Hospitals, care homes and rehabilitation clinics want a walking, human-sized robot that greets visitors, fetches light things and does exercises beside patients. It is a soft-shelled care humanoid with two legs, two arms and five-fingered hands. Frail people will lean on it and hug it. Its chest, flanks and face must therefore be soft and must notice a touch, and no cable may hang where a hand can catch it.

It works indoors at 10 to 35 °C and is wiped down daily, never sprayed. It uses ordinary doors and level floors. Service staff lift it, switched off, on a two-leg sling with 12 mm shackle pins.

The maker has a general machine shop, an electronics bench and an assembly hall. Within a day's drive are suppliers of castings, forgings, sheet metal, mouldings, printed parts, springs, coatings, motors and bearings.

| Need | Target or limit |
|---|---|
| Yearly volume | 100 |
| Standing height | 1.45 to 1.85 m |
| Width | passes a door 800 mm clear, arms down |
| Mass with batteries | 80 kg at most |
| Load | 3 kg in each hand, 450 mm in front of the shoulder |
| Walking speed | 4 km/h |
| Running time | 3 h; batteries changed without tools or a restart |
| Voltage | below 60 V DC everywhere |
| Emergency stop | one button that a carer behind it can reach; drives dead within 2 s |
| Direct cost | 60,000 euro at most |

## Design

**What one leg has to hold**

I size the legs at the limits: 80 kg of robot and 6 kg in the hands. On one foot, the hip's roll axis carries everything except the standing leg. If I allow 14 kg for a leg, that is 66 kg, centred about 166 mm from the axis. With the load in the hands it makes 66 × 9.81 × 0.166 + 6 × 9.81 × 0.141 = 116 N m, held at every step. The knee is worse for a moment. Bent by 60°, it stands 208 mm off the line from hip to ankle, so it sees 86 × 9.81 × 0.208 = 176 N m, and about 350 N m if a stumble doubles the weight.

The joints need high torque at a walking pace. Walking at 4 km/h on legs of 833 mm turns the hip at only 76°/s in stance, so I can gear down a long way.

**A gear with a hole through it**

Cables must not show, so each bus should run through the middle of the joints. That settles the gear. In a two-stage planetary of 55:1 each stage gives 7.4, and inside an 86 mm ring the sun would be 86 / 6.4 = 13 mm across. My cable tube is 14 mm outside. A cycloidal set keeps its middle open, so I use one on every body axis.

Complete joint modules in every size would strain the cost aim. I buy motors, gear sets and bearings, and turn the housings myself. One layout in six sizes serves all 31 body axes. With gears at 85 % efficiency:

- 108 mm: 3.2 × 55 × 0.85 = 150 N m rated and 416 peak, for hip pitch and knee.
- 94 mm: 118 rated and 274 peak, for hip roll and yaw. It holds the 116 by only 2, on an assumed efficiency, so its heat on one foot must be measured; the 80 mm size, at 65, would not hold it.
- 80 mm: 65 and 149, for the waist.
- 68 mm: 29 and 60, for shoulder, upper arm, elbow and ankle.
- 53 and 44 mm: 5.4 and 15, for forearm, wrist and neck.

The two smallest share a motor and gears but not the output bearing. The arm twist's 60 N m, with the elbow bent, puts 60 / 0.311 = 193 N sideways on the grip, and 44 N m of tilt on the forearm's bearing. A 20 × 31 crossed roller bearing of 1.69 kN stands about 1.69 × 12.75 = 21.5 N m. The 25 × 41 one stands 63.

**Holding the drives**

A drive held only by its face puts the whole side load into one ring of screws. So each hip pitch drive is held at its face by a side plate and at its tail by a clamped rib, 59 mm apart. The 116 N m then becomes two forces of 2 kN, and the roll drive's peak of 274 two of 4.6.

The knee drive sits on the knee's axis, between the outer thigh plate and a clamping strut, with an idler bearing opposite its output. I could put it higher and use a link. Over 135° of travel, though, a link works up to 67.5° off square, where a 50 mm lever is worth 19 mm and 416 N m becomes 22 kN.

At the ankle a link is right, because the travel is only ±45° and the weight belongs high up. One 68 mm drive on each axis would give 60 N m in pitch. Two in the calf, each with a crank and rod, add up to 120. At 45° a rod carries 60 / (0.036 × 0.71) = 2.35 kN, or 78 MPa in its 6.2 mm neck. The crank's 8 mm pin, loaded 7 mm from its root, sees more, about 330 MPa; its notch and fatigue must be worked out before release.

In the waist, the roll drive fills the place where the roll and pitch axes cross. The pitch drive therefore stands 106 mm higher, between the spine plates, and works through a link. With the trunk bowed by 40°, its 32 mm crank puts 149 / (0.032 × 0.77) = 6.1 kN on the link. About 4 mm from the face, that bends an 8 mm shoulder screw to some 480 MPa, under half of a 12.9 screw's yield. The M6 thread behind it still needs its own sum, with preload and fatigue.

The frame's plates and brackets are 7075-T6, milled. At 100 to 400 of each a year, casting patterns wouldn't pay, and cast alloy would need thicker walls. I keep most links to plates and blocks with dowels. Hip yokes, knee ears and shin plates are shaped so that one part serves both legs.

**Soft where people lean**

Chest, flanks and face get 5 to 6 mm pads of skinned foam over hard shells, with 31 film sensors between. I leave the limbs hard: at knee and elbow the covers slide past each other with about a millimetre of air, and a soft edge would roll up there. The cost aim decides how the shells are made. Besides the shoe, which is moulded, there are 39 different ones, and a mould for each would be spread over 100 to 400 shots a year. I print them in nylon powder, mostly 2 to 3.5 mm thick, and paint them. That also allows screw wells and undercuts.

**Supply and wiring**

Thirteen lithium cells in series charge to 54.6 V. Fourteen would reach 58.8 and leave only 1.2 V for braking energy. Over 57.5 V a chopper burns that energy in two resistors. Two packs of 702 and 234 Wh stand behind a magnetic door in the back, each on two thumb screws. While the large one is out, the small one keeps the robot standing, with its drives held under 12 A. Six fused branches leave the power board and run from drive to drive.

The stop button is on the upper back. It gives the robot 1 s to crouch, then opens two switches in series. The joints have no brakes, which saves length and mass in 31 places. The price is that the robot sinks when power fails, so it is parked crouched or hung from two 13 mm eyes in the rear chest plate. With someone leaning on it that is a fall, so legs and waist need brakes that spring shut without power, tested in mid-step too, and the stop must use its 1 s to plant both feet, not to crouch. The hip pitch drives stand 8 mm tail to tail, and the roll drives' spare 2 N m let the legs move out by only 3 mm, so there the brakes must fit within the drives' present length, which is still to be checked.

**Building and mending it**

Each actuator is built and tested on the bench and goes in as a unit. The trunk grows from the waist: column, pelvis beam, spine, chest, boards. Head, legs and arms follow, and the pelvis covers go on last. Most covers come off from outside, but the waist sleeve needs the pelvis off first, and each hip skirt and shoulder hood its limb. Four screws under the sole release the whole shoe.

**Against the brief**

None of the changes I call for is in the model that follows yet, and all of them hold up its release.

- Height: met, 1,646 mm to the top of the ears, between 1,450 and 1,850.
- Door: met, about 550 mm of the 800, with the arms held 5° off the thighs.
- Mass: 71 kg without the brakes. The 9 left allow each of the 15 brakes 0.6 kg, longer housings included; to be weighed.
- Load: met at the shoulder. At 450 mm it carries 13 N m of load and about 12 of arm, against 29 rated. At the full 545 mm it needs about 31, so that is for short spells. With both arms out at 450 mm, the waist's pitch drive holds about 50 of its rated 65 N m while the trunk is upright; a deep bow with the load takes it over that, and is for short spells too. Hooked on four fingers, 3 kg asks 0.32 N m of each 0.5 N m finger drive. A friction grip is to be tested.
- Walking: the hip can turn at 327°/s; the gait is to be tested.
- Running time: 936 Wh over 3 h allows 312 W on average, with the current that holds the brakes open; to be tested. The change without tools or a restart is provided for, but the current its drives draw standing must be shown to stay under their limit of 12 A.
- Voltage: 54.6 V on charge. The braking peak above the 57.5 V threshold is to be tested.
- Stop: the button is 1.44 m up, and the switches open after 1 s; how soon the drives are then dead is to be tested.
- Soft chest, flanks and face: met only where the pads lie. The collar, badge, arms, back and the flanks above their pads are hard, which a hug will find, so collar, badge and upper flanks must get a pad with sensors too. Between the face's two rows of sensors lie about 80 mm at the sides and 120 in the middle, and the chest's pad runs on for 115 above its top row. A fingertip 15 mm wide presses about 15 + 2 × 5 = 25 through the foam, so the film must cover the whole of each pad; whether a light touch is then noticed is to be tested.
- No cable outside: missed at the wrist, where short loops lie open behind the roll drive, and at the thumb's root, where its motor's leads cross in the open. Both need a flexible cover, tested over the full travel.
- Wiping: the surfaces suit it, but the air slots in the back rule out spray. Disinfectants are to be tested.
- 10 to 35 °C: not shown. How warm drives, computer and packs get in a room at 35 °C has to be calculated, then measured.
- Sling: missed. 12 mm pins fit the 13 mm eyes, but their shackles are about 17 + 2 × 11 = 39 mm across the jaws, and the slots in the collar 30, and closed 20 mm above the eyes, where the sling pulls. The slots must be widened, opened upward through the collar's edge and tried with the sling.
- Cost and volume: not costed. Parts, machine hours and assembly for 100 a year have to be priced against the 60,000 euro. The shared actuator layout, the printed shells and the parts common to both sides serve it.

Some margins are thin. The largest drives need 58 A of their boards' 60 at peak. The ankle can hold the weight only 120 / 844 = 142 mm ahead of its axis, though the toe reaches 177. The heel reaches 72, so 1.2 m up, at the chest, a push of 71 × 9.81 × 0.072 / 1.2 = 42 N tips it backward. So it must stand with one foot set back before anyone leans on it, to be tested with a dummy. I also estimate about 445 MPa in the notch of the elbow's inner strut under the 193 N, which is close to yield. That piece must be of 42CrMo4, tempered to yield at about 900 MPa, and goes on the test rig first.

design.py (build123d, millimetres) builds the pieces and their assembly, and ends with product, the parts list, where each made piece names the folder of its shop programs. Its other words: bodies: what moves as one, the first standing still; joins: how the copies of a body hold; joints: a tree, each at 0 in the pose drawn; loops: pins that close a linkage; couples: gears, screws, belts and cables; cables: drawn only; order: each copy with the way it comes from, and how far; show: about six seconds of the product at work; yearly: how many are made in a year; spec: the ratings, loads, sizes and flows of such a product; drives: what moves each axis; tools: tool points with their payload; balances: it walks, flies, swims or balances. Part 1 of 6:

FILE: design.py
"""Soft-shelled care humanoid: 31 body axes and two hands of six drives.

Each link has coordinates of its own, with the origin on its joint and the axes of the robot standing straight:
x to its left, y to its back, z up. Limbs are drawn for the left side and mirrored for the right.
"""

import functools
import math
from bisect import bisect
from collections import defaultdict, namedtuple
from contextlib import contextmanager
from itertools import accumulate

from build123d import *


# ---------------------------------------------------------------- skeleton
ANKLE_HEIGHT = 100
SHANK = 425
THIGH = 408
HIP_X = 141  # hip roll axis from the middle
LEG_X = 120  # thigh axis from the middle
WAIST_Z = 190  # waist roll and pitch axes over the hips
SHOULDER_X, SHOULDER_Z = 194, 226  # shoulder roll axis from the waist centre
SHOULDER_TILT = 25  # the pitch axis rises outward
SHOULDER_REACH = 78  # pitch flange to roll axis
UPPER_ARM = 234
FOREARM = 226
NECK_Y, NECK_Z = -8, 392  # nod axis from the waist centre
KNUCKLE_Z = -112  # finger roots from the wrist
FINGER_PITCH = 20.5
PROXIMAL = 44

AXES = {
    "waist yaw": ((-90, 90), -2), "waist roll": ((-15, 15), -1.5), "waist pitch": ((-15, 40), 4),
    "head yaw": ((-70, 70), -32), "head pitch": ((-25, 25), 3),
    "hip pitch": ((-120, 45), 0, 0), "hip roll": ((-15, 60), 1.2, 1.7), "hip yaw": ((-45, 45), 2, 9),
    "knee": ((0, 135), 0, 0), "ankle pitch": ((-45, 45), 0.04, 0.27), "ankle roll": ((-22, 22), -1.2, -1.68),
    "shoulder pitch": ((-170, 170), 3, -90), "shoulder roll": ((-15, 120), 14, 59), "arm twist": ((-105, 105), 0, 4),
    "elbow": ((0, 130), 18, 112), "forearm twist": ((-105, 105), -6, 60), "wrist pitch": ((-50, 50), 5, -10), "wrist roll": ((-50, 50), 8, 18),
    "finger": ((0, 90), 20, 8), "thumb swing": ((0, 90), 38, 20), "thumb bend": ((-25, 65), 4, 20),
}
# Limbs can meet the trunk and each other, and the controller keeps them apart. These axes reach their ends with a neighbour swung out:
SWUNG_OUT = {"hip pitch": {"hip roll": 18}, "shoulder pitch": {"shoulder roll": 40}, "thumb bend": {"thumb swing": 80, "index finger": 0, "middle finger": 0}}
# At its inner end shoulder roll brings the arm across the chest, which it can while the arm is raised in front.


# ---------------------------------------------------------------- features that many pieces share
X, Y, Z, CENTRE = Vector(1, 0, 0), Vector(0, 1, 0), Vector(0, 0, 1), Vector(0, 0, 0)
HERE, ACROSS, OVER = Location(), Rot(0, 0, 180), Rot(0, 180, 0)
UP, DOWN = (Align.CENTER, Align.CENTER, Align.MIN), (Align.CENTER, Align.CENTER, Align.MAX)
CUT, KEEP = Mode.SUBTRACT, Mode.INTERSECT
SLIP = 0.04  # play of a pilot or a running pin
TIGHT = 0.02  # interference of a bearing's seat
GLUE = 0.05  # bond line on a diameter
PRINTED = 0.4  # play across a pocket or a hole in a printed piece; epoxy fills it where the piece is glued
LEAD_IN = 0.4
FAR = 600

# ISO 4762 by thread: pitch, head diameter, key, clearance hole, counterbore
Thread = namedtuple("Thread", "pitch head key clear sink")
THREADS = {1.6: Thread(0.35, 3, 1.5, 1.8, 3.5), 2: Thread(0.4, 3.8, 1.5, 2.4, 4.5), 2.5: Thread(0.45, 4.5, 2, 2.9, 5), 3: Thread(0.5, 5.5, 2.5, 3.4, 6), 4: Thread(0.7, 7, 3, 4.5, 7.5),
           5: Thread(0.8, 8.5, 4, 5.5, 9), 6: Thread(1, 10, 5, 6.6, 10.5), 2.9: Thread(1.1, 5.5, 2, 3.4, 6.5)}  # the last is the ST2.9 screw for plastics

# A set of screws: its places lie on the face of the threaded piece, z toward the heads; grip is what lies under a head.
# A set of dowels is given likewise: it is pressed into the outer piece, in which grip of its length stands.
Bolts = namedtuple("Bolts", "d length grip places")


def facing(origin, out):
    """A place whose z points along out, and whose y points up (or back, if out is upright)."""
    out = Vector(out)
    return Plane(origin, (Y if abs(out.Z) > 0.9 else Z).cross(out), out).location


def turn(axis, angle):
    return Location(CENTRE, tuple(axis), angle)


def polar(radius, angle):
    return radius * math.cos(math.radians(angle)), radius * math.sin(math.radians(angle))


def bolts(d, length, grip, out, points):
    return Bolts(d, length, grip, [facing(point, out) for point in points])


def bolt_circle(d, length, grip, count, pcd, z, start):
    return Bolts(d, length, grip, [Pos(*polar(pcd / 2, start + k * 360 / count), z) for k in range(count)])


def moved(place, screws):
    return screws._replace(places=[place * p for p in screws.places])


def opposite(place):
    """The place that a piece's mirror image takes on the other side of x = 0."""
    plane = Plane(place)
    o, x, z = plane.origin, plane.x_dir, plane.z_dir
    return Plane((-o.X, o.Y, o.Z), (x.X, -x.Y, -x.Z), (-z.X, z.Y, z.Z)).location


def both(screws):
    return screws._replace(places=screws.places + [opposite(p) for p in screws.places])


def outline(corners):
    """The face inside a belt round circles (u, v, radius), taken counter-clockwise; a negative radius rounds an inside corner."""
    spans = []
    for (u0, v0, r0), (u1, v1, r1) in zip(corners, corners[1:] + corners[:1]):
        normal = math.degrees(math.atan2(v1 - v0, u1 - u0) - math.acos((r0 - r1) / math.hypot(u1 - u0, v1 - v0)))
        spans.append((Vector(u0, v0) + polar(r0, normal), Vector(u1, v1) + polar(r1, normal), normal))
    edges = []
    for (u, v, r), (_, arrive, before), (leave, end, after) in zip(corners, spans[-1:] + spans[:-1], spans):
        sweep = (after - before) % 360 if r > 0 else -((before - after) % 360)
        if (leave - arrive).length > 1e-4:
            edges.append(Edge.make_three_point_arc(arrive, Vector(u, v) + polar(r, before + sweep / 2), leave))
        edges.append(Edge.make_line(leave, end))
    return Face(Wire(edges))


def oblong(u0, u1, v0, v1, r=0):
    return [(u0 + r, v0 + r, r), (u1 - r, v0 + r, r), (u1 - r, v1 - r, r), (u0 + r, v1 - r, r)]


def paired(half):
    """A symmetric outline from its right half, listed upward; the first and the last corner may lie on the middle."""
    return half + [(-u, v, r) for k, (u, v, r) in reversed(list(enumerate(half))) if u or 0 < k < len(half) - 1]


def prism(axis, start, end, corners, place=HERE):
    """The outline drawn across an axis (in y, z across x; x, z across y; x, y across z), from start to end along it."""
    plane = {"x": Plane.YZ.offset(min(start, end)), "y": Plane.XZ.offset(-max(start, end)), "z": Plane.XY.offset(min(start, end))}[axis]
    face = outline(corners) if len(corners) > 1 else Face(Wire.make_circle(corners[0][2])).moved(Pos(*corners[0][:2]))
    return Solid.extrude(plane * face, plane.z_dir * abs(end - start)).moved(place)


def slab(axis, start, end, corners, mode=Mode.ADD, place=HERE):
    add(prism(axis, start, end, corners, place), mode=mode)


def rounds(places, d, start, end, mode=CUT):
    """Holes, or bosses, along the z of each place."""
    with Locations(*[p * Pos(0, 0, min(start, end)) for p in places]):
        Cylinder(d / 2, abs(end - start), align=UP, mode=mode)


def spun(profile, place=HERE):
    """The solid that a profile of (radius, z) or (radius, z, chamfer) sweeps about z."""
    points = []
    for before, here, after in zip(profile[-1:] + profile[:-1], profile, profile[1:] + profile[:1]):
        corner = Vector(here[0], 0, here[1])
        points += [corner + (Vector(p[0], 0, p[1]) - corner).normalized() * here[2] for p in (before, after)] if len(here) > 2 else [corner]
    return Solid.revolve(Face(Wire.make_polygon(points)), 360, Axis.Z).moved(place)


def clearance(screws, sink=8):
    """Through holes, counterbored as far as sink over the heads' seats."""
    thread = THREADS[screws.d]
    rounds(screws.places, thread.clear, 0, screws.grip)
    if sink:
        rounds(screws.places, thread.sink, screws.grip, screws.grip + sink)


def tapped(screws, depth=None):
    rounds(screws.places, screws.d, 0, -(depth or screws.length - screws.grip + 3.5 * THREADS[screws.d].pitch))


def tight(d):
    """The hole that grips a pin."""
    return d - (0.02 if d <= 6 else 0.03 if d <= 10 else 0.04)


def gripping(dowels):
    rounds(dowels.places, tight(dowels.d), 0, dowels.grip + 2 * dowels.d)


def located(dowels):
    rounds(dowels.places, dowels.d + TIGHT, 0, dowels.grip - dowels.length - 1.5)


def piloted(screws):
    """Pilot holes for screws that form their own thread in plastic."""
    rounds(screws.places, 2.3, 0, screws.grip - screws.length - 2)


def make_ring(bore, outside, width):
    with BuildPart() as ring:
        add(spun([(bore / 2, 0), (outside / 2, 0), (outside / 2, width), (bore / 2, width)]))
    return ring.part


def make_disc(d, height):
    with BuildPart() as disc:
        Cylinder(d / 2, height, align=UP)
    return disc.part


def make_screw(d, length):
    thread = THREADS[d]
    with BuildPart() as screw:
        add(spun([(0, -length), (d / 2, -length, d * 0.12), (d / 2, 0), (thread.head / 2, 0), (thread.head / 2, d, d * 0.1), (0, d)]))
        with BuildSketch(Plane.XY.offset(d)):
            RegularPolygon(thread.key / 2, 6, major_radius=False)
        extrude(amount=-0.55 * d, mode=CUT)
    return screw.part


def make_tapping_screw(length):
    with BuildPart() as screw:
        add(spun([(0, -length), (0.3, -length), (1.45, 2.3 - length), (1.45, 0), (2.75, 0), (2.75, 2.4, 0.9), (0, 2.4)]))
    return screw.part


def make_shoulder_screw(d, shoulder, thread, length, head, height):
    with BuildPart() as screw:
        add(spun([(0, -length), (thread / 2, -length, 0.3), (thread / 2, 0), (d / 2 - SLIP / 2, 0), (d / 2 - SLIP / 2, shoulder), (head / 2, shoulder), (head / 2, shoulder + height, 0.3), (0, shoulder + height)]))
        with BuildSketch(Plane.XY.offset(shoulder + height)):
            RegularPolygon(d / 4, 6, major_radius=False)
        extrude(amount=-0.7 * height, mode=CUT)
    return screw.part


def make_pin(d, length):
    with BuildPart() as pin:
        add(spun([(0, 0), (d / 2, 0, d * 0.1), (d / 2, length, d * 0.1), (0, length)]))
    return pin.part


def make_bush(bore, outside, length, flange, lip):
    with BuildPart() as bush:
        add(spun([((bore + SLIP) / 2, 0), (flange / 2, 0), (flange / 2, lip), (outside / 2 + TIGHT, lip), (outside / 2 + TIGHT, length, 0.3), ((bore + SLIP) / 2, length)]))
    return bush.part


# ---------------------------------------------------------------- outer skin
WALL = 2.5  # hard shells, in soft-touch paint
SKULL_WALL, TORSO_WALL = 3.5, 2
FOAM_WALL = 5  # pads of skinned foam on chest, flanks and face
GROOVE = 0.8  # depth of a seam that doesn't part a shell
SEAM = 0.6  # gap between neighbouring shells
DRAFT = 1  # degrees, on moulded shells

# Rows of each skin: z, x from, x to, y from, y to, fullness (2 is an ellipse). Depths
HEAD = [(-55, -48, 48, -56, 46, 2.3), (-38, -66, 66, -73, 64, 2.5), (-5, -77, 77, -82, 76, 2.6), (40, -82, 82, -88, 80, 2.7), (82, -81, 81, -88, 77, 2.8),
        (106, -72, 72, -78, 68, 2.7), (119, -55, 55, -60, 52, 2.5), (125, -32, 32, -36, 28, 2.2), (127, -12, 12, -16, 8, 2)]
TORSO = [(-36, -100, 100, -74, 92, 3.2), (-32, -113, 113, -86, 104, 3.3), (-18, -123, 123, -95, 113, 3.4), (20, -129, 129, -100, 117, 3.4), (90, -136, 136, -104, 119, 3.3),
         (130, -134, 134, -104, 119, 3.2), (200, -124, 124, -102, 119, 3), (275, -118, 118, -99, 118, 2.9), (315, -109, 109, -98, 110, 2.6), (345, -100, 100, -97, 100, 2.3), (378, -92, 92, -95, 90, 2.1)]
PELVIS = [(-70, -34, 34, -14, 14, 2.4), (-66, -58, 58, -32, 32, 2.8), (-56, -82, 82, -50, 50, 3.3), (-38, -91, 91, -67, 66, 3.6), (-10, -94, 94, -78, 75, 3.6), (25, -95, 95, -81, 77, 3.6),
          (62, -98, 98, -77, 75, 3.3), (80, -89, 89, -72, 71, 2.7), (92, -70, 70, -69, 69, 2.1)]
HIP_SKIRT = [(-133, -70, 70, -71, 71, 2.2), (-100, -69, 70, -71, 71, 2.2), (-60, -67, 68, -68, 70, 2.3), (-25, -62, 64, -61, 66, 2.4), (6, -54, 60, -52, 60, 2.4)]
THIGH_SKIN = [(-420, -44, 44, -63, 0, 3.2), (-385, -49, 49, -65, 6, 3.6), (-345, -52, 52, -65, 16, 3.6), (-315, -56, 56, -65, 23, 3.2), (-275, -61, 61, -66, 34, 2.8), (-240, -66, 66, -68, 43, 2.5),
              (-200, -69, 69, -70, 54, 2.4), (-165, -71, 71, -71, 63, 2.3), (-134, -70, 70, -71, 70, 2.2)]
SHANK_SKIN = [(-428, -42, 42, -40, 48, 2.9), (-395, -43, 43, -42, 54, 3), (-325, -46, 46, -44, 58, 3), (-250, -53, 53, -46, 63, 3.3), (-200, -58.5, 58.5, -49, 67, 3.6), (-150, -61, 61, -53, 65, 3.1),
              (-110, -63, 63, -57, 61, 3), (-65, -60, 60, -62, 54, 3.3), (-20, -57, 57, -63, 50, 3.8)]
SHOE = [(-96, -60, 60, -176.5, 74.5, 2.9), (-80, -59, 59, -175, 73.5, 2.8), (-66, -58, 58, -173, 73, 2.7), (-53, -55, 55, -162, 72, 2.6), (-41, -51, 51, -134, 70, 2.5), (-28, -46, 46, -100, 67, 2.4),
        (-16, -41, 41, -78, 64, 2.3), (-8, -36, 36, -62, 60, 2.2)]
SHOULDER_SKIN = [(-104, -45, 45, -48, 48, 2.4), (-70, -47, 48, -48, 48, 2.5), (-35, -51, 53, -48, 48, 2.8), (0, -54, 55, -48, 48, 3), (20, -51, 51, -47, 47, 2.9), (35, -42, 42, -44, 44, 2.7),
                 (45, -31, 31, -37, 37, 2.5), (52, -17, 17, -26, 26, 2.3)]
ARM_SKIN = [(-234, -42, 42, -38, 38, 3.2), (-200, -43, 43, -39, 40, 3.1), (-170, -43, 43, -41, 42, 2.9), (-140, -44, 44, -44, 44, 2.6), (-105, -45, 45, -48, 48, 2.4)]
ELBOW_SKIN = [(-88, -45, 45, -41, 44, 2.3), (-66, -44, 44, -32, 44, 2.4), (-52, -42, 42, -27, 43, 2.6), (-38, -39, 39, -26, 41, 2.8), (-18, -36, 36, -24, 40, 3)]
FOREARM_SKIN = [(-212, -39, 39, -39, 39, 2.4), (-170, -40, 40, -40, 40, 2.3), (-130, -43, 43, -42, 42, 2.3), (-89, -45, 45, -41, 44, 2.3)]
PALM = [(-102, -13, 14, -42, 42, 4), (-85, -16, 17, -43, 43, 3.6), (-62, -19, 18, -41, 40, 3), (-45, -19, 17, -35, 33, 2.8), (-33, -15, 14, -28, 26, 2.8)]
FINGER_TIP = [(-47, -14, -9, -3, 3, 2.2), (-44, -15, -4, -6, 6, 2.3), (-35, -13, 2, -8, 8, 2.5), (-22, -9, 7, -8.5, 8.5, 3), (-9.2, -8.5, 8.5, -8.5, 8.5, 3.5)]


def section(z, x0, x1, y0, y1, n):
    """A rounded outline at height z, between an ellipse and a rectangle."""
    turns = [k * math.pi / 200 for k in range(401)]
    full = lambda v: math.copysign(abs(v) ** (2 / n), v) if abs(v) > 1e-9 else 0
    fine = [Vector((x0 + x1 + (x1 - x0) * full(-math.sin(t))) / 2, (y0 + y1 + (y1 - y0) * full(math.cos(t))) / 2, z) for t in turns]
    run = [0, *accumulate((b - a).length for a, b in zip(fine, fine[1:]))]
    spots = [(bisect(run, s := run[-1] * k / 24) - 1, s) for k in range(24)]
    points = [fine[i] + (fine[i + 1] - fine[i]) * ((s - run[i]) / (run[i + 1] - run[i])) for i, s in spots]
    return Wire([Edge.make_spline(points, periodic=True, parameters=list(range(25)))])


def even(rows, step):
    """Rows at even steps, on curves that pass through the given ones without overshooting."""
    steps = [math.hypot(b[0] - a[0], max(abs(v - u) for u, v in zip(a[1:5], b[1:5]))) for a, b in zip(rows, rows[1:])]
    rates = [[(v - u) / h for u, v in zip(a, b)] for a, b, h in zip(rows, rows[1:], steps)]
    slopes = [rates[0], *([2 * p * q / (p + q) if p * q > 0 else 0 for p, q in zip(a, b)] for a, b in zip(rates, rates[1:])), rates[-1]]
    out, count = [], max(round(sum(steps) / step), 8)
    for i in range(count):
        s, k = i * sum(steps) / (count - 1), 0
        while k < len(steps) - 1 and s > steps[k]:
            s, k = s - steps[k], k + 1
        t, h = s / steps[k], steps[k]
        out.append([(1 + 2 * t) * (1 - t) ** 2 * a + t * (1 - t) ** 2 * h * p + t * t * (3 - 2 * t) * b + t * t * (t - 1) * h * q for a, b, p, q in zip(rows[k], rows[k + 1], slopes[k], slopes[k + 1])])
    return out


def skin(rows, wall=0.0, shut=(False, False), step=20):
    """The solid through the rows; with a wall, the room inside it, which runs past each end that isn't shut."""
    return lofted(tuple(rows), wall, shut, step)


@functools.cache
def lofted(rows, wall, shut, step):
    rows = even(rows, step)
    if wall:
        near = [(rows[max(k - 1, 0)], rows[min(k + 1, len(rows) - 1)]) for k in range(len(rows))]
        lean = [[math.atan2((b[i] - a[i]) * (-1) ** i, b[0] - a[0]) for i in range(1, 5)] for a, b in near]
        rise = [sum(math.sin(v) for v in four) / 4 * wall for four in lean]
        rows = [[r[0] + up, *(r[i] - (-1) ** i * (wall / math.cos(v) - up * math.tan(v)) for i, v in enumerate(four, 1)), r[5]] if max(map(abs, four)) < 1.2 else
                [r[0] + up, *(r[i] - (-1) ** i * wall * math.cos(v) for i, v in enumerate(four, 1)), r[5]] for r, four, up in zip(rows, lean, rise)]
        for end, way, closed in ((0, -1, shut[0]), (-1, 1, shut[1])):
            rows[end][0] += -rise[end] + way * (-wall if closed else 0.5)
    return Solid.make_loft([section(*r) for r in rows])


# ---------------------------------------------------------------- joint actuators, in six sizes
# z = 0 is the mounting face; the output stands out at +z and the motor lies at -z.
Motor = namedtuple("Motor", "od stack length gap_d gap bore rim slots poles torque peak rpm grams")  # peak: within the servo board's current
Bearing = namedtuple("Bearing", "bore od width grams")
Reducer = namedtuple("Reducer", "lobes length bore eccentric grams")  # cycloidal: the discs roll in a ring of one pin more than they have lobes, and turn back by a lobe a turn
Board = namedtuple("Board", "name amps d thickness hole scale poles track window window_d plug phases pitch wire slot")  # pitch, wire, slot: of the motor's leads
# scale: outside of the output's nonius ring. poles, track: of the rotor's ring, which has as many poles as the motor, between these two diameters
LARGE_BOARD = Board("Large servo board", 60, 84, 1.6, 12.5, 29.5, 28, (35, 43), 26, 12, 8, 37, 5.5, 3, 2.8)  # leads of 4 mm2
SERVO_BOARD = Board("Servo board", 22, 58, 1.6, 12.5, 29.5, 20, (31, 38), 19, 9.5, 6.5, 24, 3.5, 2, 2.1)  # 1.5 mm2
MINI_BOARD = Board("Mini servo board", 5, 41, 1.2, 6.5, 23.5, 14, (24.5, 29.5), 13, 7, 4.8, 16, 3.5, 1.6, 2.1)  # 0.75 mm2
GEAR_EFFICIENCY = 0.85
PILOT_HEIGHT = 2
FLANGE_SEAT = 2  # how far the output flange enters its bearing
CLAMP = 0.5  # gap under the bearing cap and the output flange, so that their screws press on rings of any width within tolerance
ENCODER_RING = 1.2
SCALE_CHIP, SCALE_GAP = 0.9, 0.4  # height of the chip that reads the output's ring, and the air over it
TRACK_HEIGHT = 2.3  # of the rotor ring's poles over the board; they are 4 to 6 wide, and are read across 1.2 of air
END_DEPTH = 5  # a closed cover is so much deeper, and takes both sockets with their plugs
Wave = namedtuple("Wave", "od bore sheet height free newtons")  # height: as fitted
WAVE_26, WAVE_21 = Wave(25.6, 21.4, 0.3, 1.4, 3.18, 40), Wave(20.6, 17, 0.2, 1, 2.4, 20)
PORT = 11  # notch in the end shield's rim: it clocks the board by its tongue, and lets a plug in from the side
GROMMET_THICK = 2
SQUEEZE = 0.15  # of a seal or grommet on its seat
BEARING_6701, BEARING_6703, BEARING_6801, BEARING_6803 = Bearing(12, 18, 4, (2, 1)), Bearing(17, 23, 4, (2.5, 1.5)), Bearing(12, 21, 5, (4, 2)), Bearing(17, 26, 5, (5, 3))
IDLER = Bearing(20, 32, 7, (11, 7))  # 6804, opposite the output at knee, shoulder and elbow
IDLER_LIP, STUB_BORE = 0.6, 14


class Actuator:
    def __init__(self, name, od, length, motor, reducer, bearing, nose_bearing, board, tube, room, flange, seal, pilot, plate, mount, output, dowels, spigot, keys, cover):
        self.name, self.od, self.length, self.motor, self.reducer, self.ratio = name, od, length, motor, reducer, reducer.lobes
        self.sealed = board is not MINI_BOARD  # the two smallest sizes have no seal, and are packed with stiff grease
        self.bearing, self.nose_bearing, self.rotor_bearing = bearing, nose_bearing, BEARING_6803 if self.sealed else BEARING_6801
        self.board, self.room, self.flange, self.pilot, self.plate, self.spigot = board, room, flange, pilot, plate, spigot
        (self.lip_bore, self.seal_width), (self.tube, self.tube_bore), self.wave = seal, tube, WAVE_26 if self.sealed else WAVE_21
        self.core = name if self.sealed else "Mini"  # whose motor, gears, shaft and rear end it has
        self.body = od if self.sealed else motor.od + 6  # behind the output bearing
        self.lip, self.cap = (2, 3) if self.sealed else (1.5, 2.3)  # thickness of the bearing cap over the bearing, and beside it
        self.ring = od / 2 + (1.5 if self.sealed else 0.5)  # radius of the ring that a link holds it by
        self.top = plate + (1 if self.sealed else 0.5)
        self.gear_d = motor.od - 2
        # levels along the axis
        self.z_hub = -self.lip - FLANGE_SEAT - CLAMP
        self.z_gears = -self.lip - bearing.width
        self.z_web = self.z_gears - reducer.length / 4  # behind the web that backs the output bearing
        self.z_motor = self.z_gears - reducer.length
        self.z_nose = self.z_motor + 0.8 - nose_bearing.width  # behind the rotor's front bearing
        self.overhang = (motor.length - motor.stack) / 2
        self.z_stack = self.z_motor - 0.5 - self.overhang
        self.z_shield = self.z_motor - 1.5 - motor.length
        self.z_back = self.z_shield - (2 if self.sealed else 3)  # the housing ends here
        self.z_lip = self.z_shield - (1 if self.sealed else 3)  # the wave washer seats here
        self.z_tail = self.z_lip + self.wave.height  # behind the rotor's rear bearing
        self.z_board = self.z_lip - 5.2
        self.z_scale = self.z_board + SCALE_CHIP + SCALE_GAP
        self.z_end = self.z_scale + ENCODER_RING + 0.3  # of the rotor's shaft
        self.z_cover = self.z_board - board.thickness
        self.z_rim = self.z_cover - 1.2  # the rear cover seats here, on the end shield
        self.port = facing((0, -od / 2, self.z_board + 2.1), -Y)
        d, size, grip, count, pcd = mount
        self.mount = bolt_circle(d, size, grip, count, pcd, 0, 90 if count == 10 else 180 / count if count % 4 == 0 else 0)
        if count == 10:
            del self.mount.places[0]  # the hip yoke's hub stands here
        d, size, grip, count, pcd = output
        self.output = bolt_circle(d, size, grip, count, pcd, self.top, 180 / count if count % 4 == 0 else 0)
        d, size, count = dowels
        self.dowels = bolt_circle(d, size, d, count, pcd, self.top, 90)  # they carry the torque from the carrier through the flange into the link
        d, size, count = keys  # pins through the housing's wall, which carry the ring gear's torque
        self.keys = Bolts(d, size, size, [Rot(0, 0, k * 360 / count) * facing((reducer.bore / 2 + 0.7, 0, (self.z_web + self.z_motor) / 2), X) for k in range(count)])
        d, size = cover  # through rear cover and end shield
        self.cover = Bolts(d, size, round(self.z_back + length - d, 1), [facing((*polar((self.body + motor.od) / 4, 45 + 90 * k), self.z_back), -Z) for k in range(4)])
        self.lead_from = max(board.phases, motor.gap_d / 2 + 1.8)  # the motor's leads run straight from the winding to the board,
        self.lead_at = round(self.lead_from + (board.phases - self.lead_from) * 2 / (self.z_shield + 1 - self.z_board), 1)  # and pass the end shield here


MINI = Actuator("Mini", 44, 45, Motor(38, 8, 15.2, 24.5, 0.4, 17, 1.5, 12, 14, 0.1, 0.28, 8000, (55, 20)), Reducer(63, 8, 31, 15, (22, 30, 2)), Bearing(20, 31, 5, (9, 6)), BEARING_6701, MINI_BOARD, (8, 6.5), room=2.2,
                flange=23.5, seal=(28.5, 0), pilot=31, plate=4, mount=(2.5, 8, 1.5, 4, 38), output=(2.5, 14, 1.5, 4, 15), dowels=(2.5, 14, 2), spigot=9, keys=(2, 5, 2), cover=(1.6, 12))
FORE = Actuator("Fore", 53, 48, MINI.motor, MINI.reducer, Bearing(25, 41, 8, (29, 21)), BEARING_6701, MINI_BOARD, (8, 6.5), room=2.2,  # the mini size behind a bearing that takes 63 N m of tilt
                flange=30, seal=(34.5, 0), pilot=39, plate=5, mount=(2.5, 10, 2, 6, 47), output=(3, 16, 2, 4, 18), dowels=(2.5, 16, 2), spigot=9, keys=(2, 5, 2), cover=(1.6, 12))
SMALL = Actuator("Small", 68, 55, Motor(60, 10, 18, 43, 0.6, 33, 1.8, 18, 20, 0.5, 1.02, 5700, (150, 58)), Reducer(69, 11, 52, 22, (58, 135, 7)), Bearing(30, 55, 10, (71, 49)), BEARING_6703, SERVO_BOARD, (12, 10), room=2.5,
                 flange=40, seal=(47, 4), pilot=53, plate=5, mount=(3, 12, 2, 6, 61.5), output=(4, 20, 2, 6, 22.5), dowels=(3, 16, 3), spigot=13, keys=(3, 6, 2), cover=(2, 14))
MEDIUM = Actuator("Medium", 80, 68, Motor(70, 18, 28, 51, 0.6, 40, 2, 18, 20, 1.25, 2.88, 3400, (273, 113)), Reducer(61, 14, 62, 24, (85, 260, 15)), Bearing(40, 65, 10, (93, 67)), BEARING_6803, SERVO_BOARD, (14, 12.5), room=2.5,
                  flange=50, seal=(58, 4), pilot=63, plate=6, mount=(4, 14, 2, 6, 72.5), output=(5, 25, 3, 6, 31), dowels=(4, 20, 3), spigot=16, keys=(4, 8, 4), cover=(2, 14))
HIP = Actuator("Hip", 94, 77, Motor(85, 18, 28, 62, 0.6, 50, 2.2, 24, 28, 1.85, 4.3, 3200, (410, 150)), Reducer(75, 16, 76, 26, (135, 480, 22)), Bearing(50, 80, 13, (157, 113)), BEARING_6803, LARGE_BOARD, (14, 12.5), room=6.8,
               flange=62, seal=(70, 5), pilot=76, plate=7, mount=(4, 14, 3, 10, 87), output=(5, 30, 8, 6, 40), dowels=(5, 24, 3), spigot=20, keys=(4, 8, 4), cover=(2, 16))
LARGE = Actuator("Large", 108, 78, Motor(100, 20, 32, 75, 0.6, 62, 2.5, 24, 28, 3.2, 8.9, 3000, (630, 225)), Reducer(55, 17, 86, 28, (235, 680, 31)), Bearing(60, 90, 13, (173, 127)), BEARING_6803, LARGE_BOARD, (14, 12.5), room=3.2,
                 flange=70, seal=(78, 5), pilot=86, plate=8, mount=(5, 16, 3, 8, 99), output=(6, 30, 3, 8, 48), dowels=(5, 24, 4), spigot=24, keys=(5, 10, 4), cover=(2, 14))
SIZES = (MINI, FORE, SMALL, MEDIUM, HIP, LARGE)


def make_housing(a):
    m, front, race, gear = a.motor, -a.cap - CLAMP, (a.bearing.od - TIGHT) / 2, (a.gear_d + SLIP) / 2
    step = [(a.od / 2, a.z_web, 0.5), (a.body / 2, a.z_web)] if a.body < a.od else []
    with BuildPart() as housing:
        add(spun([(race, front, 0.3), (a.od / 2, front, 0.2), *step, (a.body / 2, a.z_back, 0.2), ((m.od + GLUE) / 2, a.z_back, 0.3), ((m.od + GLUE) / 2, a.z_stack), (gear, a.z_stack, 0.3), (gear, a.z_web),
                  (a.lip_bore / 2, a.z_web), (a.lip_bore / 2, a.z_gears), (race, a.z_gears)]))
        tapped(a.mount, a.mount.length - a.mount.grip + (2 if step else 3) * THREADS[a.mount.d].pitch)
        tapped(a.cover)
        rounds(a.keys.places, tight(a.keys.d), 0, a.od / 4)
    return housing.part


def make_bearing_cap(a):
    """The presser flange of the output bearing: the screws that mount the actuator draw it onto the outer ring."""
    pilot, race = (a.pilot - SLIP) / 2, (a.bearing.od - TIGHT) / 2
    with BuildPart() as cap:
        add(spun([(a.lip_bore / 2, PILOT_HEIGHT, 0.2), (pilot, PILOT_HEIGHT, 0.3), (pilot, 0), (a.od / 2, 0, LEAD_IN), (a.od / 2, -a.cap, 0.2), (race, -a.cap, 0.2), (race, -a.lip), (a.lip_bore / 2, -a.lip)]))
        rounds(a.mount.places, THREADS[a.mount.d].clear, 0, -a.cap)
    return cap.part


def tube_ends(a):
    return a.z_scale, a.top - 1


def make_output_flange(a):
    seat, socket, floor = -a.lip - FLANGE_SEAT, (a.tube - TIGHT) / 2, tube_ends(a)[1]
    with BuildPart() as flange:
        add(spun([(a.tube_bore / 2, a.top + PILOT_HEIGHT, 0.2), ((a.spigot - SLIP) / 2, a.top + PILOT_HEIGHT, 0.3), ((a.spigot - SLIP) / 2, a.top), (a.flange / 2, a.top, LEAD_IN), (a.flange / 2, -a.lip),
                  ((a.bearing.bore + TIGHT) / 2, -a.lip), ((a.bearing.bore + TIGHT) / 2, seat, 0.3), (socket, seat, 0.2), (socket, floor), (a.tube_bore / 2, floor)]))
        rounds(a.output.places, THREADS[a.output.d].clear, 0, seat - a.top)
        rounds(a.dowels.places, tight(a.dowels.d), 0, seat - a.top)
    return flange.part


def make_cable_tube(a):
    """Ground outside and pressed into the output flange, so that the output's encoder ring runs true on its far end. Its mouths are eased for the bus."""
    (rear, front), bore, outside = tube_ends(a), a.tube_bore / 2, a.tube / 2
    with BuildPart() as tube:
        add(spun([(bore, 0, 0.3), (outside, 0, 0.2), (outside, front - rear, 0.2), (bore, front - rear, 0.3)]))
    return tube.part


def rotor_ends(a):
    return a.z_stack - a.motor.stack - 1, a.z_stack


def eccentric_ends(a):
    return a.z_motor + 1.6, a.z_web - 0.8


def shoulder(b):
    """The radius of a face that bears on a ball bearing's inner ring."""
    return round(b.bore / 2 + 0.15 * (b.od - b.bore), 1)


def make_rotor_shaft(a):
    """The nose bearing locates it; a wave washer presses the rear bearing after it."""
    bore, journal, hub = a.tube / 2 + 0.5, a.rotor_bearing.bore / 2 + TIGHT / 4, (a.motor.bore - GLUE) / 2
    front, back, nose = rotor_ends(a)[1], a.z_tail + a.rotor_bearing.width, eccentric_ends(a)[1]
    with BuildPart() as shaft:
        add(spun([(bore, nose), (journal, nose, 0.3), (journal, a.z_nose), (shoulder(a.nose_bearing), a.z_nose), (shoulder(a.nose_bearing), front + 0.6), (hub + 1.5, front + 0.6), (hub + 1.5, front), (hub, front),
                  (hub, back + 1, 0.3), (shoulder(a.rotor_bearing), back + 1), (shoulder(a.rotor_bearing), back), (journal, back), (journal, a.z_end, 0.2), (bore, a.z_end)]))
    return shaft.part


def make_wave_washer(w):
    """Drawn at its working height."""
    wave = (w.height - w.sheet) / 2
    rim = lambda d: Edge.make_spline([(*polar(d / 2, angle), wave + wave * math.cos(math.radians(3 * angle))) for angle in range(0, 360, 10)], periodic=True)
    with BuildPart() as washer:
        extrude(Face.make_surface_from_curves(rim(w.bore), rim(w.od)), amount=w.sheet, dir=Z)
    return washer.part


def make_end_shield(a):
    """The rear bearing's outer ring slides in it."""
    b, seat, race, lip = a.rotor_bearing, a.z_tail + a.rotor_bearing.width, (a.rotor_bearing.od + TIGHT) / 2, a.wave.bore / 2 - 0.1
    board, spigot, recess, ledge = a.board, a.motor.od / 2, a.board.d / 2 + 0.1, a.board.d / 2 - 1.5
    with BuildPart() as shield:
        add(spun([(race, seat, 0.3), (b.od / 2 + 2, seat), (b.od / 2 + 2, a.z_shield), (spigot, a.z_shield, 0.3), (spigot, a.z_back), (a.od / 2, a.z_back, 0.2), (a.od / 2, a.z_rim, 0.2), (recess, a.z_rim, 0.2),
                  (recess, a.z_board), (ledge, a.z_board), (ledge, a.z_lip - 1), (lip, a.z_lip - 1), (lip, a.z_lip), (race, a.z_lip)]))
        slab("z", a.z_lip - 2, a.z_shield + 1, [(x, a.lead_at, board.slot) for x in (-board.pitch, board.pitch)], CUT)  # motor leads
        if a.lead_at > board.phases:
            slab("z", a.z_rim, a.z_lip - 1, [(x, a.lead_at, board.slot + 0.9) for x in (-board.pitch, board.pitch)], CUT)
        if a.sealed:
            slab("z", a.z_rim, a.z_lip - 1, oblong(-PORT / 2, PORT / 2, -a.od, 3 - board.d / 2), CUT)
        clearance(a.cover, 0)
    return shield.part


def make_lead_grommet(b):
    with BuildPart() as grommet:
        slab("z", 0, GROMMET_THICK, [(x, 0, b.slot + SQUEEZE) for x in (-b.pitch, b.pitch)])
        slab("z", 0, GROMMET_THICK, [(x, 0, b.slot - 1.1) for x in (-b.pitch, b.pitch)], CUT)
    return grommet.part


def make_rear_cover(a, stub=0, closed=False):
    """Piloted in the end shield and screwed to the housing, clear of the board. With a stub it carries the idler bearing, on a thicker floor."""
    deeper = END_DEPTH if closed else 0
    b, rear, floor, face = a.board, -a.length - deeper, a.z_cover - a.room - deeper, a.z_cover - 0.1
    pilot, hole, seat, collar = b.d / 2 + 0.1 - SLIP / 2, STUB_BORE / 2 if stub else a.tube_bore / 2, IDLER.bore / 2 + TIGHT / 4, IDLER.bore / 2 + 1.7
    back = rear - min(max(stub - 0.5, 0), 2.5)
    thicker = [(b.d / 2 - 4, rear), (b.d / 2 - 4, back, 0.3)] if back < rear else []
    if stub:
        middle = [(collar, back), (collar, rear - stub), (seat, rear - stub), (seat, rear - stub - IDLER.width, LEAD_IN), (hole, rear - stub - IDLER.width, 1), (hole, floor, 0.8)]
    else:
        middle = [(0, rear), (0, floor)] if closed else [(hole, rear, 0.3), (hole, floor, 0.3)]
    with BuildPart() as cover:
        add(spun([(b.d / 2 - 1.5, face), (pilot, face, 0.3), (pilot, a.z_rim), (a.od / 2, a.z_rim, 0.2), (a.od / 2, rear, 0.3), *thicker, *middle, (b.d / 2 - 1.5, floor)]))
        clearance(a.cover, 0)
        for place in a.cover.places:
            x, y, _ = place.position
            slab("z", a.cover.d - a.length, back, [(x * out, y * out, THREADS[a.cover.d].sink / 2) for out in (1, 1.2)], CUT)  # for the screw's head
        if not closed:
            rounds([Pos(side * b.window, 0, 0) for side in (1, -1)], b.window_d, back, a.z_cover)  # for the plugs
    return cover.part


def make_slotted_cover(a):
    """The bus sweeps through the slot into the shaft."""
    with BuildPart() as cover:
        add(make_rear_cover(a))
        slab("z", -a.length, a.z_cover - a.room, [(x, 0, a.board.window_d / 2) for x in (-a.board.window, a.board.window)], CUT)
    return cover.part


def make_board(b):
    """Clocked by its tongue; the mini size by the rear cover's screws."""
    with BuildPart() as board:
        with BuildSketch() as shape:
            Circle(b.d / 2)
            if b is MINI_BOARD:
                with PolarLocations((MINI.od + MINI.motor.od) / 4, 4, 45):
                    Circle(1, mode=CUT)
            else:
                Rectangle(PORT - 0.2, b.d / 2 + 2.5, align=(Align.CENTER, Align.MAX))
            Circle(b.hole / 2, mode=CUT)
        extrude(shape.sketch, b.thickness)
    return board.part


def make_stator(a):
    m, tip = a.motor, a.motor.gap_d / 2
    inner, outer, low = tip + 1.3, m.od / 2 - m.rim, a.z_stack - m.stack
    with BuildPart() as stator:
        add(spun([(tip, a.z_stack), (inner, a.z_stack), (inner, a.z_stack + a.overhang, 1), (outer, a.z_stack + a.overhang, 1), (outer, a.z_stack), (m.od / 2, a.z_stack),
                  (m.od / 2, low), (outer, low), (outer, low - a.overhang, 1), (inner, low - a.overhang, 1), (inner, low), (tip, low)]))
        with Locations((0, 0, low)):
            with PolarLocations(tip, m.slots):
                Box(2, 1.2, m.stack, align=UP, mode=CUT)  # slot mouths between the teeth
    return stator.part


def make_rotor(a):
    m, (rear, front) = a.motor, rotor_ends(a)
    with BuildPart() as rotor:
        add(make_ring(m.bore, m.gap_d - 2 * m.gap, front - rear).moved(Pos(0, 0, rear)))
        with Locations((0, 0, rear)):
            with PolarLocations(m.gap_d / 2 - m.gap, m.poles):
                Box(3, 0.5, front - rear, align=UP, mode=CUT)  # between the magnets
    return rotor.part


def make_bearing_ring(b, inner):
    """One ring of a crossed roller bearing; the rollers are drawn as a ridge on the inner one."""
    pitch, ridge, middle = (b.bore + b.od) / 4, min(b.width * 0.25, (b.od - b.bore) / 9), b.width / 2
    edge, side = (pitch - 0.2, b.bore / 2) if inner else (pitch + 0.2, b.od / 2)
    track = edge + ridge + (0.35 if inner else 0)
    with BuildPart() as ring:
        add(spun([(side, 0, 0.3), (edge, 0), (edge, middle - ridge), (track, middle), (edge, middle + ridge), (edge, b.width), (side, b.width, 0.3)]))
    return ring.part


def make_ball_race(b, inner):
    """One ring of a ball bearing; the balls are drawn as a ridge on the inner one."""
    section, middle = (b.od - b.bore) / 2, b.width / 2
    edge, side, ridge = b.bore / 2 + section * (0.32 if inner else 0.35), (b.bore if inner else b.od) / 2, 0.18 * section
    with BuildPart() as ring:
        add(spun([(side, 0, 0.3), (edge, 0), (edge, middle - ridge), (edge + ridge, middle), (edge, middle + ridge), (edge, b.width), (side, b.width, 0.3)]))
    return ring.part


def make_ring_gear(a):
    """The ring of pins, with the rear plate that closes the set and seats the rotor's front bearing."""
    bore, race, lip = a.reducer.bore / 2, (a.nose_bearing.od - TIGHT) / 2, a.z_nose + a.nose_bearing.width
    with BuildPart() as ring:
        add(spun([(bore, a.z_web), (a.gear_d / 2, a.z_web, LEAD_IN), (a.gear_d / 2, a.z_motor), (race + 1.5, a.z_motor), (race + 1.5, a.z_nose), (race, a.z_nose, 0.3), (race, lip),
                  (race - 0.8, lip), (race - 0.8, lip + 0.4), (bore, lip + 0.4)]))
        rounds(a.keys.places, tight(a.keys.d), 0, a.od / 4)
    return ring.part


def make_disc_carrier(a):
    """The output hub with the two cycloid discs on its pins; their lobes and their throw aren't drawn."""
    bore, seat, inside, outside = a.tube / 2 + 0.3, (a.bearing.bore + TIGHT) / 2, a.reducer.eccentric / 2 + 0.1, a.reducer.bore / 2 - 0.3
    front, back = a.z_web - 0.3, eccentric_ends(a)[0]
    middle = (front + back) / 2
    with BuildPart() as carrier:
        add(spun([(bore, a.z_hub), (seat, a.z_hub, 0.3), (seat, a.z_gears), (a.flange / 2, a.z_gears), (a.flange / 2, front), (outside, front), (outside, middle + 0.1), (a.flange / 2, middle + 0.1),
                  (a.flange / 2, middle - 0.1), (outside, middle - 0.1), (outside, back), (inside, back), (inside, front), (bore, front)]))
        rounds(a.output.places, a.output.d, a.z_hub - a.top, a.output.grip - a.output.length - 1)
        located(a.dowels)
    return carrier.part


def make_eccentric(a):
    """The twin eccentric in its needle rollers, drawn round. It is pressed on the rotor's shaft on the bench, until its collar meets the nose bearing."""
    (rear, front), bore, collar, seat = eccentric_ends(a), (a.rotor_bearing.bore - TIGHT) / 2, shoulder(a.nose_bearing), a.z_nose + a.nose_bearing.width
    with BuildPart() as eccentric:
        add(spun([(bore, seat, 0.2), (collar, seat), (collar, rear), (a.reducer.eccentric / 2, rear), (a.reducer.eccentric / 2, front, 0.3), (bore, front)]))
    return eccentric.part


def make_lip_seal(a):
    """As sold, tight on its seat and on the flange."""
    lip, seat, width = a.flange / 2 - SQUEEZE, a.lip_bore / 2 + SQUEEZE, a.seal_width
    with BuildPart() as seal:
        add(spun([(lip, 1), (lip + 1, 0.5), (lip + 2, width - 1.5), (seat - 1.2, width - 1.5), (seat - 1.2, 0), (seat, 0, 0.3), (seat, width), (lip + 1, width), (lip, 2)]))
    return seal.part


def make_rotor_encoder(a):
    """A cup: its hub is glued on the shaft against the rear bearing, and its track reaches round the output's ring toward the board."""
    bore, hub, (inner, outer), disc = (a.rotor_bearing.bore + GLUE) / 2, shoulder(a.rotor_bearing), a.board.track, a.z_end - a.z_board
    with BuildPart() as ring:
        add(spun([(bore, disc), (inner / 2, disc), (inner / 2, TRACK_HEIGHT), (outer / 2, TRACK_HEIGHT), (outer / 2, disc + 1), (hub, disc + 1), (hub, a.z_tail - a.z_board), (bore, a.z_tail - a.z_board, 0.2)]))
    return ring.part


def make_output_encoder(a):
    """Glued on the tube at a gauge, which stands on the board's seat."""
    return make_ring(a.tube + GLUE, a.board.scale, ENCODER_RING)


def holder(a, place, thickness=0):
    """In a link: the pilot bore and screw holes by which it holds an actuator's housing."""
    rounds([place], a.pilot, 0, thickness or a.plate)
    clearance(moved(place, a.mount), (thickness or a.plate) - a.mount.grip)


def driven(a, place, thickness, screws=None, blind=None):
    """In a link: the pilot bore, dowel holes and screw holes by which an actuator's output turns it."""
    rounds([place], a.spigot, a.top, a.top + thickness)
    rounds(moved(place, a.dowels).places, a.dowels.d + TIGHT, 0, blind or thickness)
    screws = screws or moved(place, a.output)
    clearance(screws, thickness - screws.grip)


def idler_seat(place, thickness):
    """In a link, from its inner face: the idler bearing's bore, with a lip to press it against."""
    rounds([place], IDLER.od - TIGHT, 0, thickness - IDLER_LIP)
    rounds([place], IDLER.od - 3, 0, thickness)


# ---------------------------------------------------------------- pelvis and legs: frames
def cover_screws(out, points, d=3):
    return bolts(d, 8, 3, out, points)


PELVIS_HALF = 82  # inner faces of the side plates
BEAM_LOW, BEAM_TOP, BEAM_HALF = 55, 66, 39
BEAM_Z = (BEAM_LOW + BEAM_TOP) / 2
HIP_PITCH = facing((PELVIS_HALF, 0, 0), X) * Rot(0, 0, 90)
WAIST_YAW = facing((0, 0, BEAM_TOP + MEDIUM.top), -Z)
PELVIS_BOLTS = bolts(6, 12, 2, X, [(PELVIS_HALF, y, BEAM_Z) for y in (-21, -7, 7, 21)])
PELVIS_DOWELS = bolts(6, 16, LARGE.plate, X, [(PELVIS_HALF, y, BEAM_Z) for y in (-33, 33)])
SLIT = 3.2  # of a clamp
RIB_IN, RIB_OUT, RIB_RING, RIB_FOOT, RIB_CROWN = 21, 33, 59, 52, 1.5  # a rib holds each pitch drive's tail, so that the leg's roll moment reaches the beam as two forces, 59 apart
RIB_X = (RIB_IN + RIB_OUT) / 2
RIB_BOLTS = bolts(6, 16, 4.5, Z, [(RIB_X, y, BEAM_LOW) for y in (-46, 46)])
RIB_DOWELS = bolts(5, 16, 8, Z, [(RIB_X, 35, BEAM_LOW)])
RIB_CLAMP = bolts(5, 20, 10, -Z, [(RIB_X, -61, SLIT / 2)])
PELVIS_COVER_BOLTS = {side: cover_screws(Y * side, [(x, side * BEAM_HALF, BEAM_Z) for x in (-56, 56)]) for side in (-1, 1)}
IMU_AT = Pos(-70, 0, BEAM_TOP)
IMU_BOLTS = bolts(2.5, 6, 2, Z, [(IMU_AT.position.X, y, BEAM_TOP) for y in (-14, 14)])


def make_pelvis_side():
    with BuildPart() as plate:
        slab("x", PELVIS_HALF, PELVIS_HALF + LARGE.plate, paired([(0, 0, LARGE.ring), (51, 48, -12), (33, BEAM_Z, 7)]))
        holder(LARGE, HIP_PITCH)
        clearance(PELVIS_BOLTS)
        gripping(PELVIS_DOWELS)
    return plate.part


def make_pelvis_beam():
    with BuildPart() as beam:
        wing = [(RIB_OUT - 1, RIB_FOOT - 6, 6), (RIB_OUT + 12, BEAM_HALF + 6, -6), (PELVIS_HALF - 1, BEAM_HALF - 1, 1)]
        slab("z", BEAM_LOW, BEAM_TOP, paired([(x, -y, r) for x, y, r in wing] + wing[::-1]))
        for side in (1, -1):
            slab("z", BEAM_LOW, BEAM_LOW + RIB_CROWN + 0.3, oblong(*sorted((side * (RIB_IN - 0.3), side * (RIB_OUT + 1))), -21, 21, 5.5), CUT)  # for a rib's crown
        clearance(both(RIB_BOLTS))
        gripping(both(RIB_DOWELS))
        driven(MEDIUM, WAIST_YAW, BEAM_TOP - BEAM_LOW)
        for screws in (both(PELVIS_BOLTS), IMU_BOLTS, *PELVIS_COVER_BOLTS.values()):
            tapped(screws)
        located(both(PELVIS_DOWELS))
    return beam.part


def make_pelvis_rib():
    """Slit in front, where a screw draws it tight on the housing."""
    lug = RIB_CLAMP.places[0].position.Y - 6
    with BuildPart() as rib:
        slab("x", RIB_IN, RIB_OUT, [(0, 0, RIB_RING), (RIB_FOOT, BEAM_LOW + 5, 0), (-RIB_FOOT, BEAM_LOW + 5, 0), (lug + 2, 12, 2), (lug + 2, -12, 2)])
        slab("x", RIB_IN, RIB_OUT, oblong(-FAR, FAR, BEAM_LOW, FAR), CUT)
        slab("x", RIB_IN, RIB_OUT, [(0, 0, BEAM_LOW + RIB_CROWN)])
        slab("x", RIB_IN, RIB_OUT, [(0, 0, (LARGE.od + SLIP) / 2)], CUT)
        slab("x", RIB_IN, RIB_OUT, oblong(-FAR, 0, -SLIT / 2, SLIT / 2), CUT)
        tapped(RIB_BOLTS)
        located(RIB_DOWELS)
        clearance(RIB_CLAMP, 20)
        tapped(RIB_CLAMP)
    return rib.part


# The pitch drive's peak of 416 N m passes the roll and yaw drives' bearings as a tilt; they bear 680.
YOKE_FACE = PELVIS_HALF + LARGE.top - HIP_X
YOKE_HUB, YOKE_HALF = 9, 36
HIP_ROLL_Y, HIP_SLEEVE, HIP_SLEEVE_RADIUS = 48, 24, 50
HIP_ROLL = facing((0, HIP_ROLL_Y, 0), -Y) * Rot(0, 0, 90)
HIP_DRUM_BOLTS = cover_screws(X, [(YOKE_FACE + YOKE_HUB, *polar(29, angle)) for angle in (135, 225)])


def make_hip_yoke():
    """A sleeve round the roll drive backs the ring, so that all its screws share the tilt."""
    front = HIP_ROLL_Y - HIP.plate
    with BuildPart() as yoke:
        slab("x", YOKE_FACE, YOKE_FACE + YOKE_HUB, [(0, 0, YOKE_HALF), (front, -YOKE_HALF, 0), (front, YOKE_HALF, 0)])
        slab("y", front, HIP_ROLL_Y + HIP_SLEEVE, [(0, 0, HIP_SLEEVE_RADIUS), (YOKE_FACE, YOKE_HALF, 0), (YOKE_FACE, -YOKE_HALF, 0)])
        rounds([HIP_ROLL], HIP.od + 2 * SLIP, 0, -HIP_SLEEVE)
        driven(LARGE, Pos(-HIP_X, 0, 0) * HIP_PITCH, YOKE_HUB)
        holder(HIP, HIP_ROLL)
        tapped(HIP_DRUM_BOLTS, YOKE_HUB)
    return yoke.part


LEG_OFFSET = LEG_X - HIP_X
HIP_SHELF, HIP_LOW, HIP_PLATE = -66, -86, 18
HIP_YAW = facing((0, 0, HIP_LOW - HIP.top), Z)
SKIRT_BOLTS = cover_screws(X, [(LEG_OFFSET + HIP.flange / 2, y, HIP_LOW + 5) for y in (3, 16)])

def make_hip_bracket():
    back, half = HIP_ROLL_Y - HIP.top, HIP.flange / 2
    inner, outer, relief = LEG_OFFSET - half, LEG_OFFSET + half, [(-44, -59, 14), (-64, -61, 14)]
    with BuildPart() as bracket:
        slab("y", back - HIP_PLATE, back, [(0, 0, half), (*relief[0][:2], -14), (inner, HIP_LOW + 12, 0), (inner, HIP_LOW, 0), (outer, HIP_LOW, 0), (outer + 8.5, HIP_LOW + 7, -8.5), (outer + 12, HIP_SHELF + 4, 0)])
        slab("z", HIP_LOW, HIP_SHELF, [(LEG_OFFSET, 0, half), (outer, back, 0), (inner, back, 0)])
        slab("y", -FAR, back, relief, CUT)  # passes under the pitch drive
        driven(HIP, HIP_ROLL, HIP_PLATE)
        driven(HIP, Pos(LEG_OFFSET, 0, 0) * HIP_YAW, HIP_SHELF - HIP_LOW, blind=10)
        tapped(SKIRT_BOLTS._replace(length=7))
    return bracket.part


THIGH_TOP = HIP_LOW - 1
THIGH_HALF, THIGH_PLATE, THIGH_CUP, THIGH_POST = HIP.ring, 5, 30, 31
KNEE_X = 35
KNEE = facing((KNEE_X, 0, -THIGH), X)
THIGH_TOP_BOLTS = bolts(5, 12, THIGH_PLATE, X, [(THIGH_HALF, y, THIGH_TOP - 12) for y in (-THIGH_POST, THIGH_POST)])
THIGH_DOWELS = bolts(6, 12, THIGH_PLATE, X, [(THIGH_HALF, y, THIGH_TOP - 23) for y in (-THIGH_POST, THIGH_POST)])
THIGH_CORNERS = [(y, THIGH_TOP - z, 6.5) for y, z in ((THIGH_POST, 23), (THIGH_POST, 12), (-THIGH_POST, 12))]
WEB_Y, WEB_HALF, WEB_TOP, WEB_LOW = -26, 6, -198, -352
STRUT_OUT, STRUT_IN, STRUT_TOP, STRUT_RING = -29, -17, -286, 57  # the strut holds the knee drive's tail, so that the knee hangs between two cheeks
STRUT_BOLTS = bolts(6, 20, 6, -X, [(STRUT_IN, WEB_Y, z) for z in (-311, -323, -335)])
STRUT_DOWELS = bolts(6, 20, STRUT_IN - STRUT_OUT, -X, [(STRUT_IN, WEB_Y, z) for z in (-300, -346)])
STRUT_SLIT = -41
STRUT_CLAMP = bolts(5, 20, 8, -Y, [((STRUT_OUT + STRUT_IN) / 2, STRUT_SLIT + SLIT / 2, -356)])
WEB_BOLTS = {1: bolts(5, 12, 3, X, [(KNEE_X, WEB_Y, z) for z in (-206, -250, -294, -326, -341)]), -1: bolts(5, 12, THIGH_PLATE, -X, [(-THIGH_HALF, WEB_Y, z) for z in (-206, -240, -274)])}
THIGH_COVER_BOLTS = {side: Bolts(3, 8, 3, [facing((THIGH_HALF + THIGH_PLATE, y, -166), X), facing((-THIGH_HALF - THIGH_PLATE, y, -166), -X), facing((KNEE_X + LARGE.plate, low, -275), X)])
                     for side, y, low in ((-1, -30, -41), (1, 24, -1))}


def make_thigh_head():
    with BuildPart() as head:
        slab("z", THIGH_TOP - THIGH_CUP, THIGH_TOP, paired([(0, 0, HIP_SLEEVE_RADIUS), *[(THIGH_HALF - 3, side * (THIGH_POST + 4), 3) for side in (-1, 1)], (0, 0, HIP_SLEEVE_RADIUS)]))
        rounds([HIP_YAW], HIP.od + 2 * SLIP, 0, -THIGH_CUP)
        holder(HIP, HIP_YAW)
        tapped(both(THIGH_TOP_BOLTS), 10)
        located(both(THIGH_DOWELS))
    return head.part


def make_thigh_outer_plate():
    outside = THIGH_HALF + THIGH_PLATE
    with BuildPart() as plate:
        slab("x", KNEE_X, outside, [(0, -THIGH, LARGE.ring), (12, -336, -17), (-5, -175, 38), *THIGH_CORNERS, (-10, -300, 40), (-69, -363, -20)])
        slab("x", KNEE_X, THIGH_HALF, oblong(-70, 70, -174, 0), CUT)  # room for the yaw drive
        slab("x", KNEE_X + LARGE.plate, outside, oblong(-70, 70, -500, -196), CUT)
        slab("x", KNEE_X, outside, [(-2, -134, 13), (-2, -146, 13)], CUT)
        holder(LARGE, KNEE)
        clearance(THIGH_TOP_BOLTS, 0)
        gripping(THIGH_DOWELS)
        clearance(WEB_BOLTS[1])
        for screws in THIGH_COVER_BOLTS.values():
            tapped(screws._replace(places=screws.places[::2]), outside - KNEE_X)
    return plate.part


def make_thigh_inner_plate():
    with BuildPart() as plate:
        slab("x", -THIGH_HALF - THIGH_PLATE, -THIGH_HALF, [(WEB_Y, -274, 12), (24, -166, 10), *THIGH_CORNERS])
        slab("x", -THIGH_HALF - THIGH_PLATE, -THIGH_HALF, [(0, -134, 16), (-2, -170, 13)], CUT)
        clearance(both(THIGH_TOP_BOLTS), 0)
        gripping(both(THIGH_DOWELS))
        clearance(WEB_BOLTS[-1], 0)
        for screws in THIGH_COVER_BOLTS.values():
            tapped(screws, THIGH_PLATE)
    return plate.part


def make_thigh_web():
    """Makes a girder of the two plates, and further down of the outer plate and the strut."""
    y0, y1, step = WEB_Y - WEB_HALF, WEB_Y + WEB_HALF, STRUT_TOP + 1
    with BuildPart() as web:
        slab("y", y0, y1, [(-THIGH_HALF, WEB_TOP, 0), (-THIGH_HALF, step, 0), (STRUT_IN - 6, step - 6, -6), (STRUT_IN, WEB_LOW, 0), (KNEE_X, WEB_LOW, 0), (KNEE_X, WEB_TOP, 0)])
        for z in (-224, -256):
            slab("y", y0, y1, oblong(-26, 14, z - 9, z + 9, 8), CUT)
        for screws in (*WEB_BOLTS.values(), STRUT_BOLTS):
            tapped(screws)
        located(STRUT_DOWELS)
    return web.part


def make_knee_strut():
    """Its ring is slit, and a screw draws it tight on the housing."""
    front = STRUT_SLIT - 10.5
    with BuildPart() as strut:
        slab("x", STRUT_OUT, STRUT_IN, [(0, -THIGH, STRUT_RING), (9, -339.5, -11), (WEB_Y + 2, STRUT_TOP - 16, 10), (front + 10, STRUT_TOP - 16, 10), (front - 10, -381, -10)])
        slab("x", STRUT_OUT, STRUT_IN, [(0, -THIGH, (LARGE.od + SLIP) / 2)], CUT)
        slab("x", STRUT_OUT, STRUT_IN, [(STRUT_SLIT, z, SLIT / 2) for z in (-325, -378)], CUT)
        clearance(STRUT_BOLTS)
        gripping(STRUT_DOWELS)
        clearance(STRUT_CLAMP)
        tapped(STRUT_CLAMP)
    return strut.part


EAR_IN, EAR_OUT, EAR_RADIUS = 46.5, 53.5, 36
KNEE_STUB = EAR_IN - IDLER_LIP + KNEE_X - LARGE.length
SHIN_HALF = 25  # inner faces of the shin plates
SHIN_OUT = SHIN_HALF + SMALL.plate
KNEE_BLOCK_TOP, KNEE_BLOCK_LOW = -63, -83
KNEE_NECK = 30  # half width of ears, block and shin plates where they meet
KNEE_BOLTS = bolts(6, 35, 22, X, [(SHIN_HALF, y, -73) for y in (-9, 9)])
KNEE_DOWELS = bolts(8, 40, 28, X, [(SHIN_HALF, y, -73) for y in (-22, 22)])
KNEE_GROOVE, KNEE_GROOVE_HALF = 3.4, 3.1  # the bus comes through the knee's shaft, and runs down the outer ear in a groove on its neutral line
KNEE_CAP_BOLTS = bolts(2.5, 6, 1.5, X, [(EAR_OUT, y, 0) for y in (-31.5, 31.5)])
KNEECAP_BOLTS = bolts(2.5, 6, 1.5, X, [(EAR_OUT, y, -45) for y in (-10, 10)])
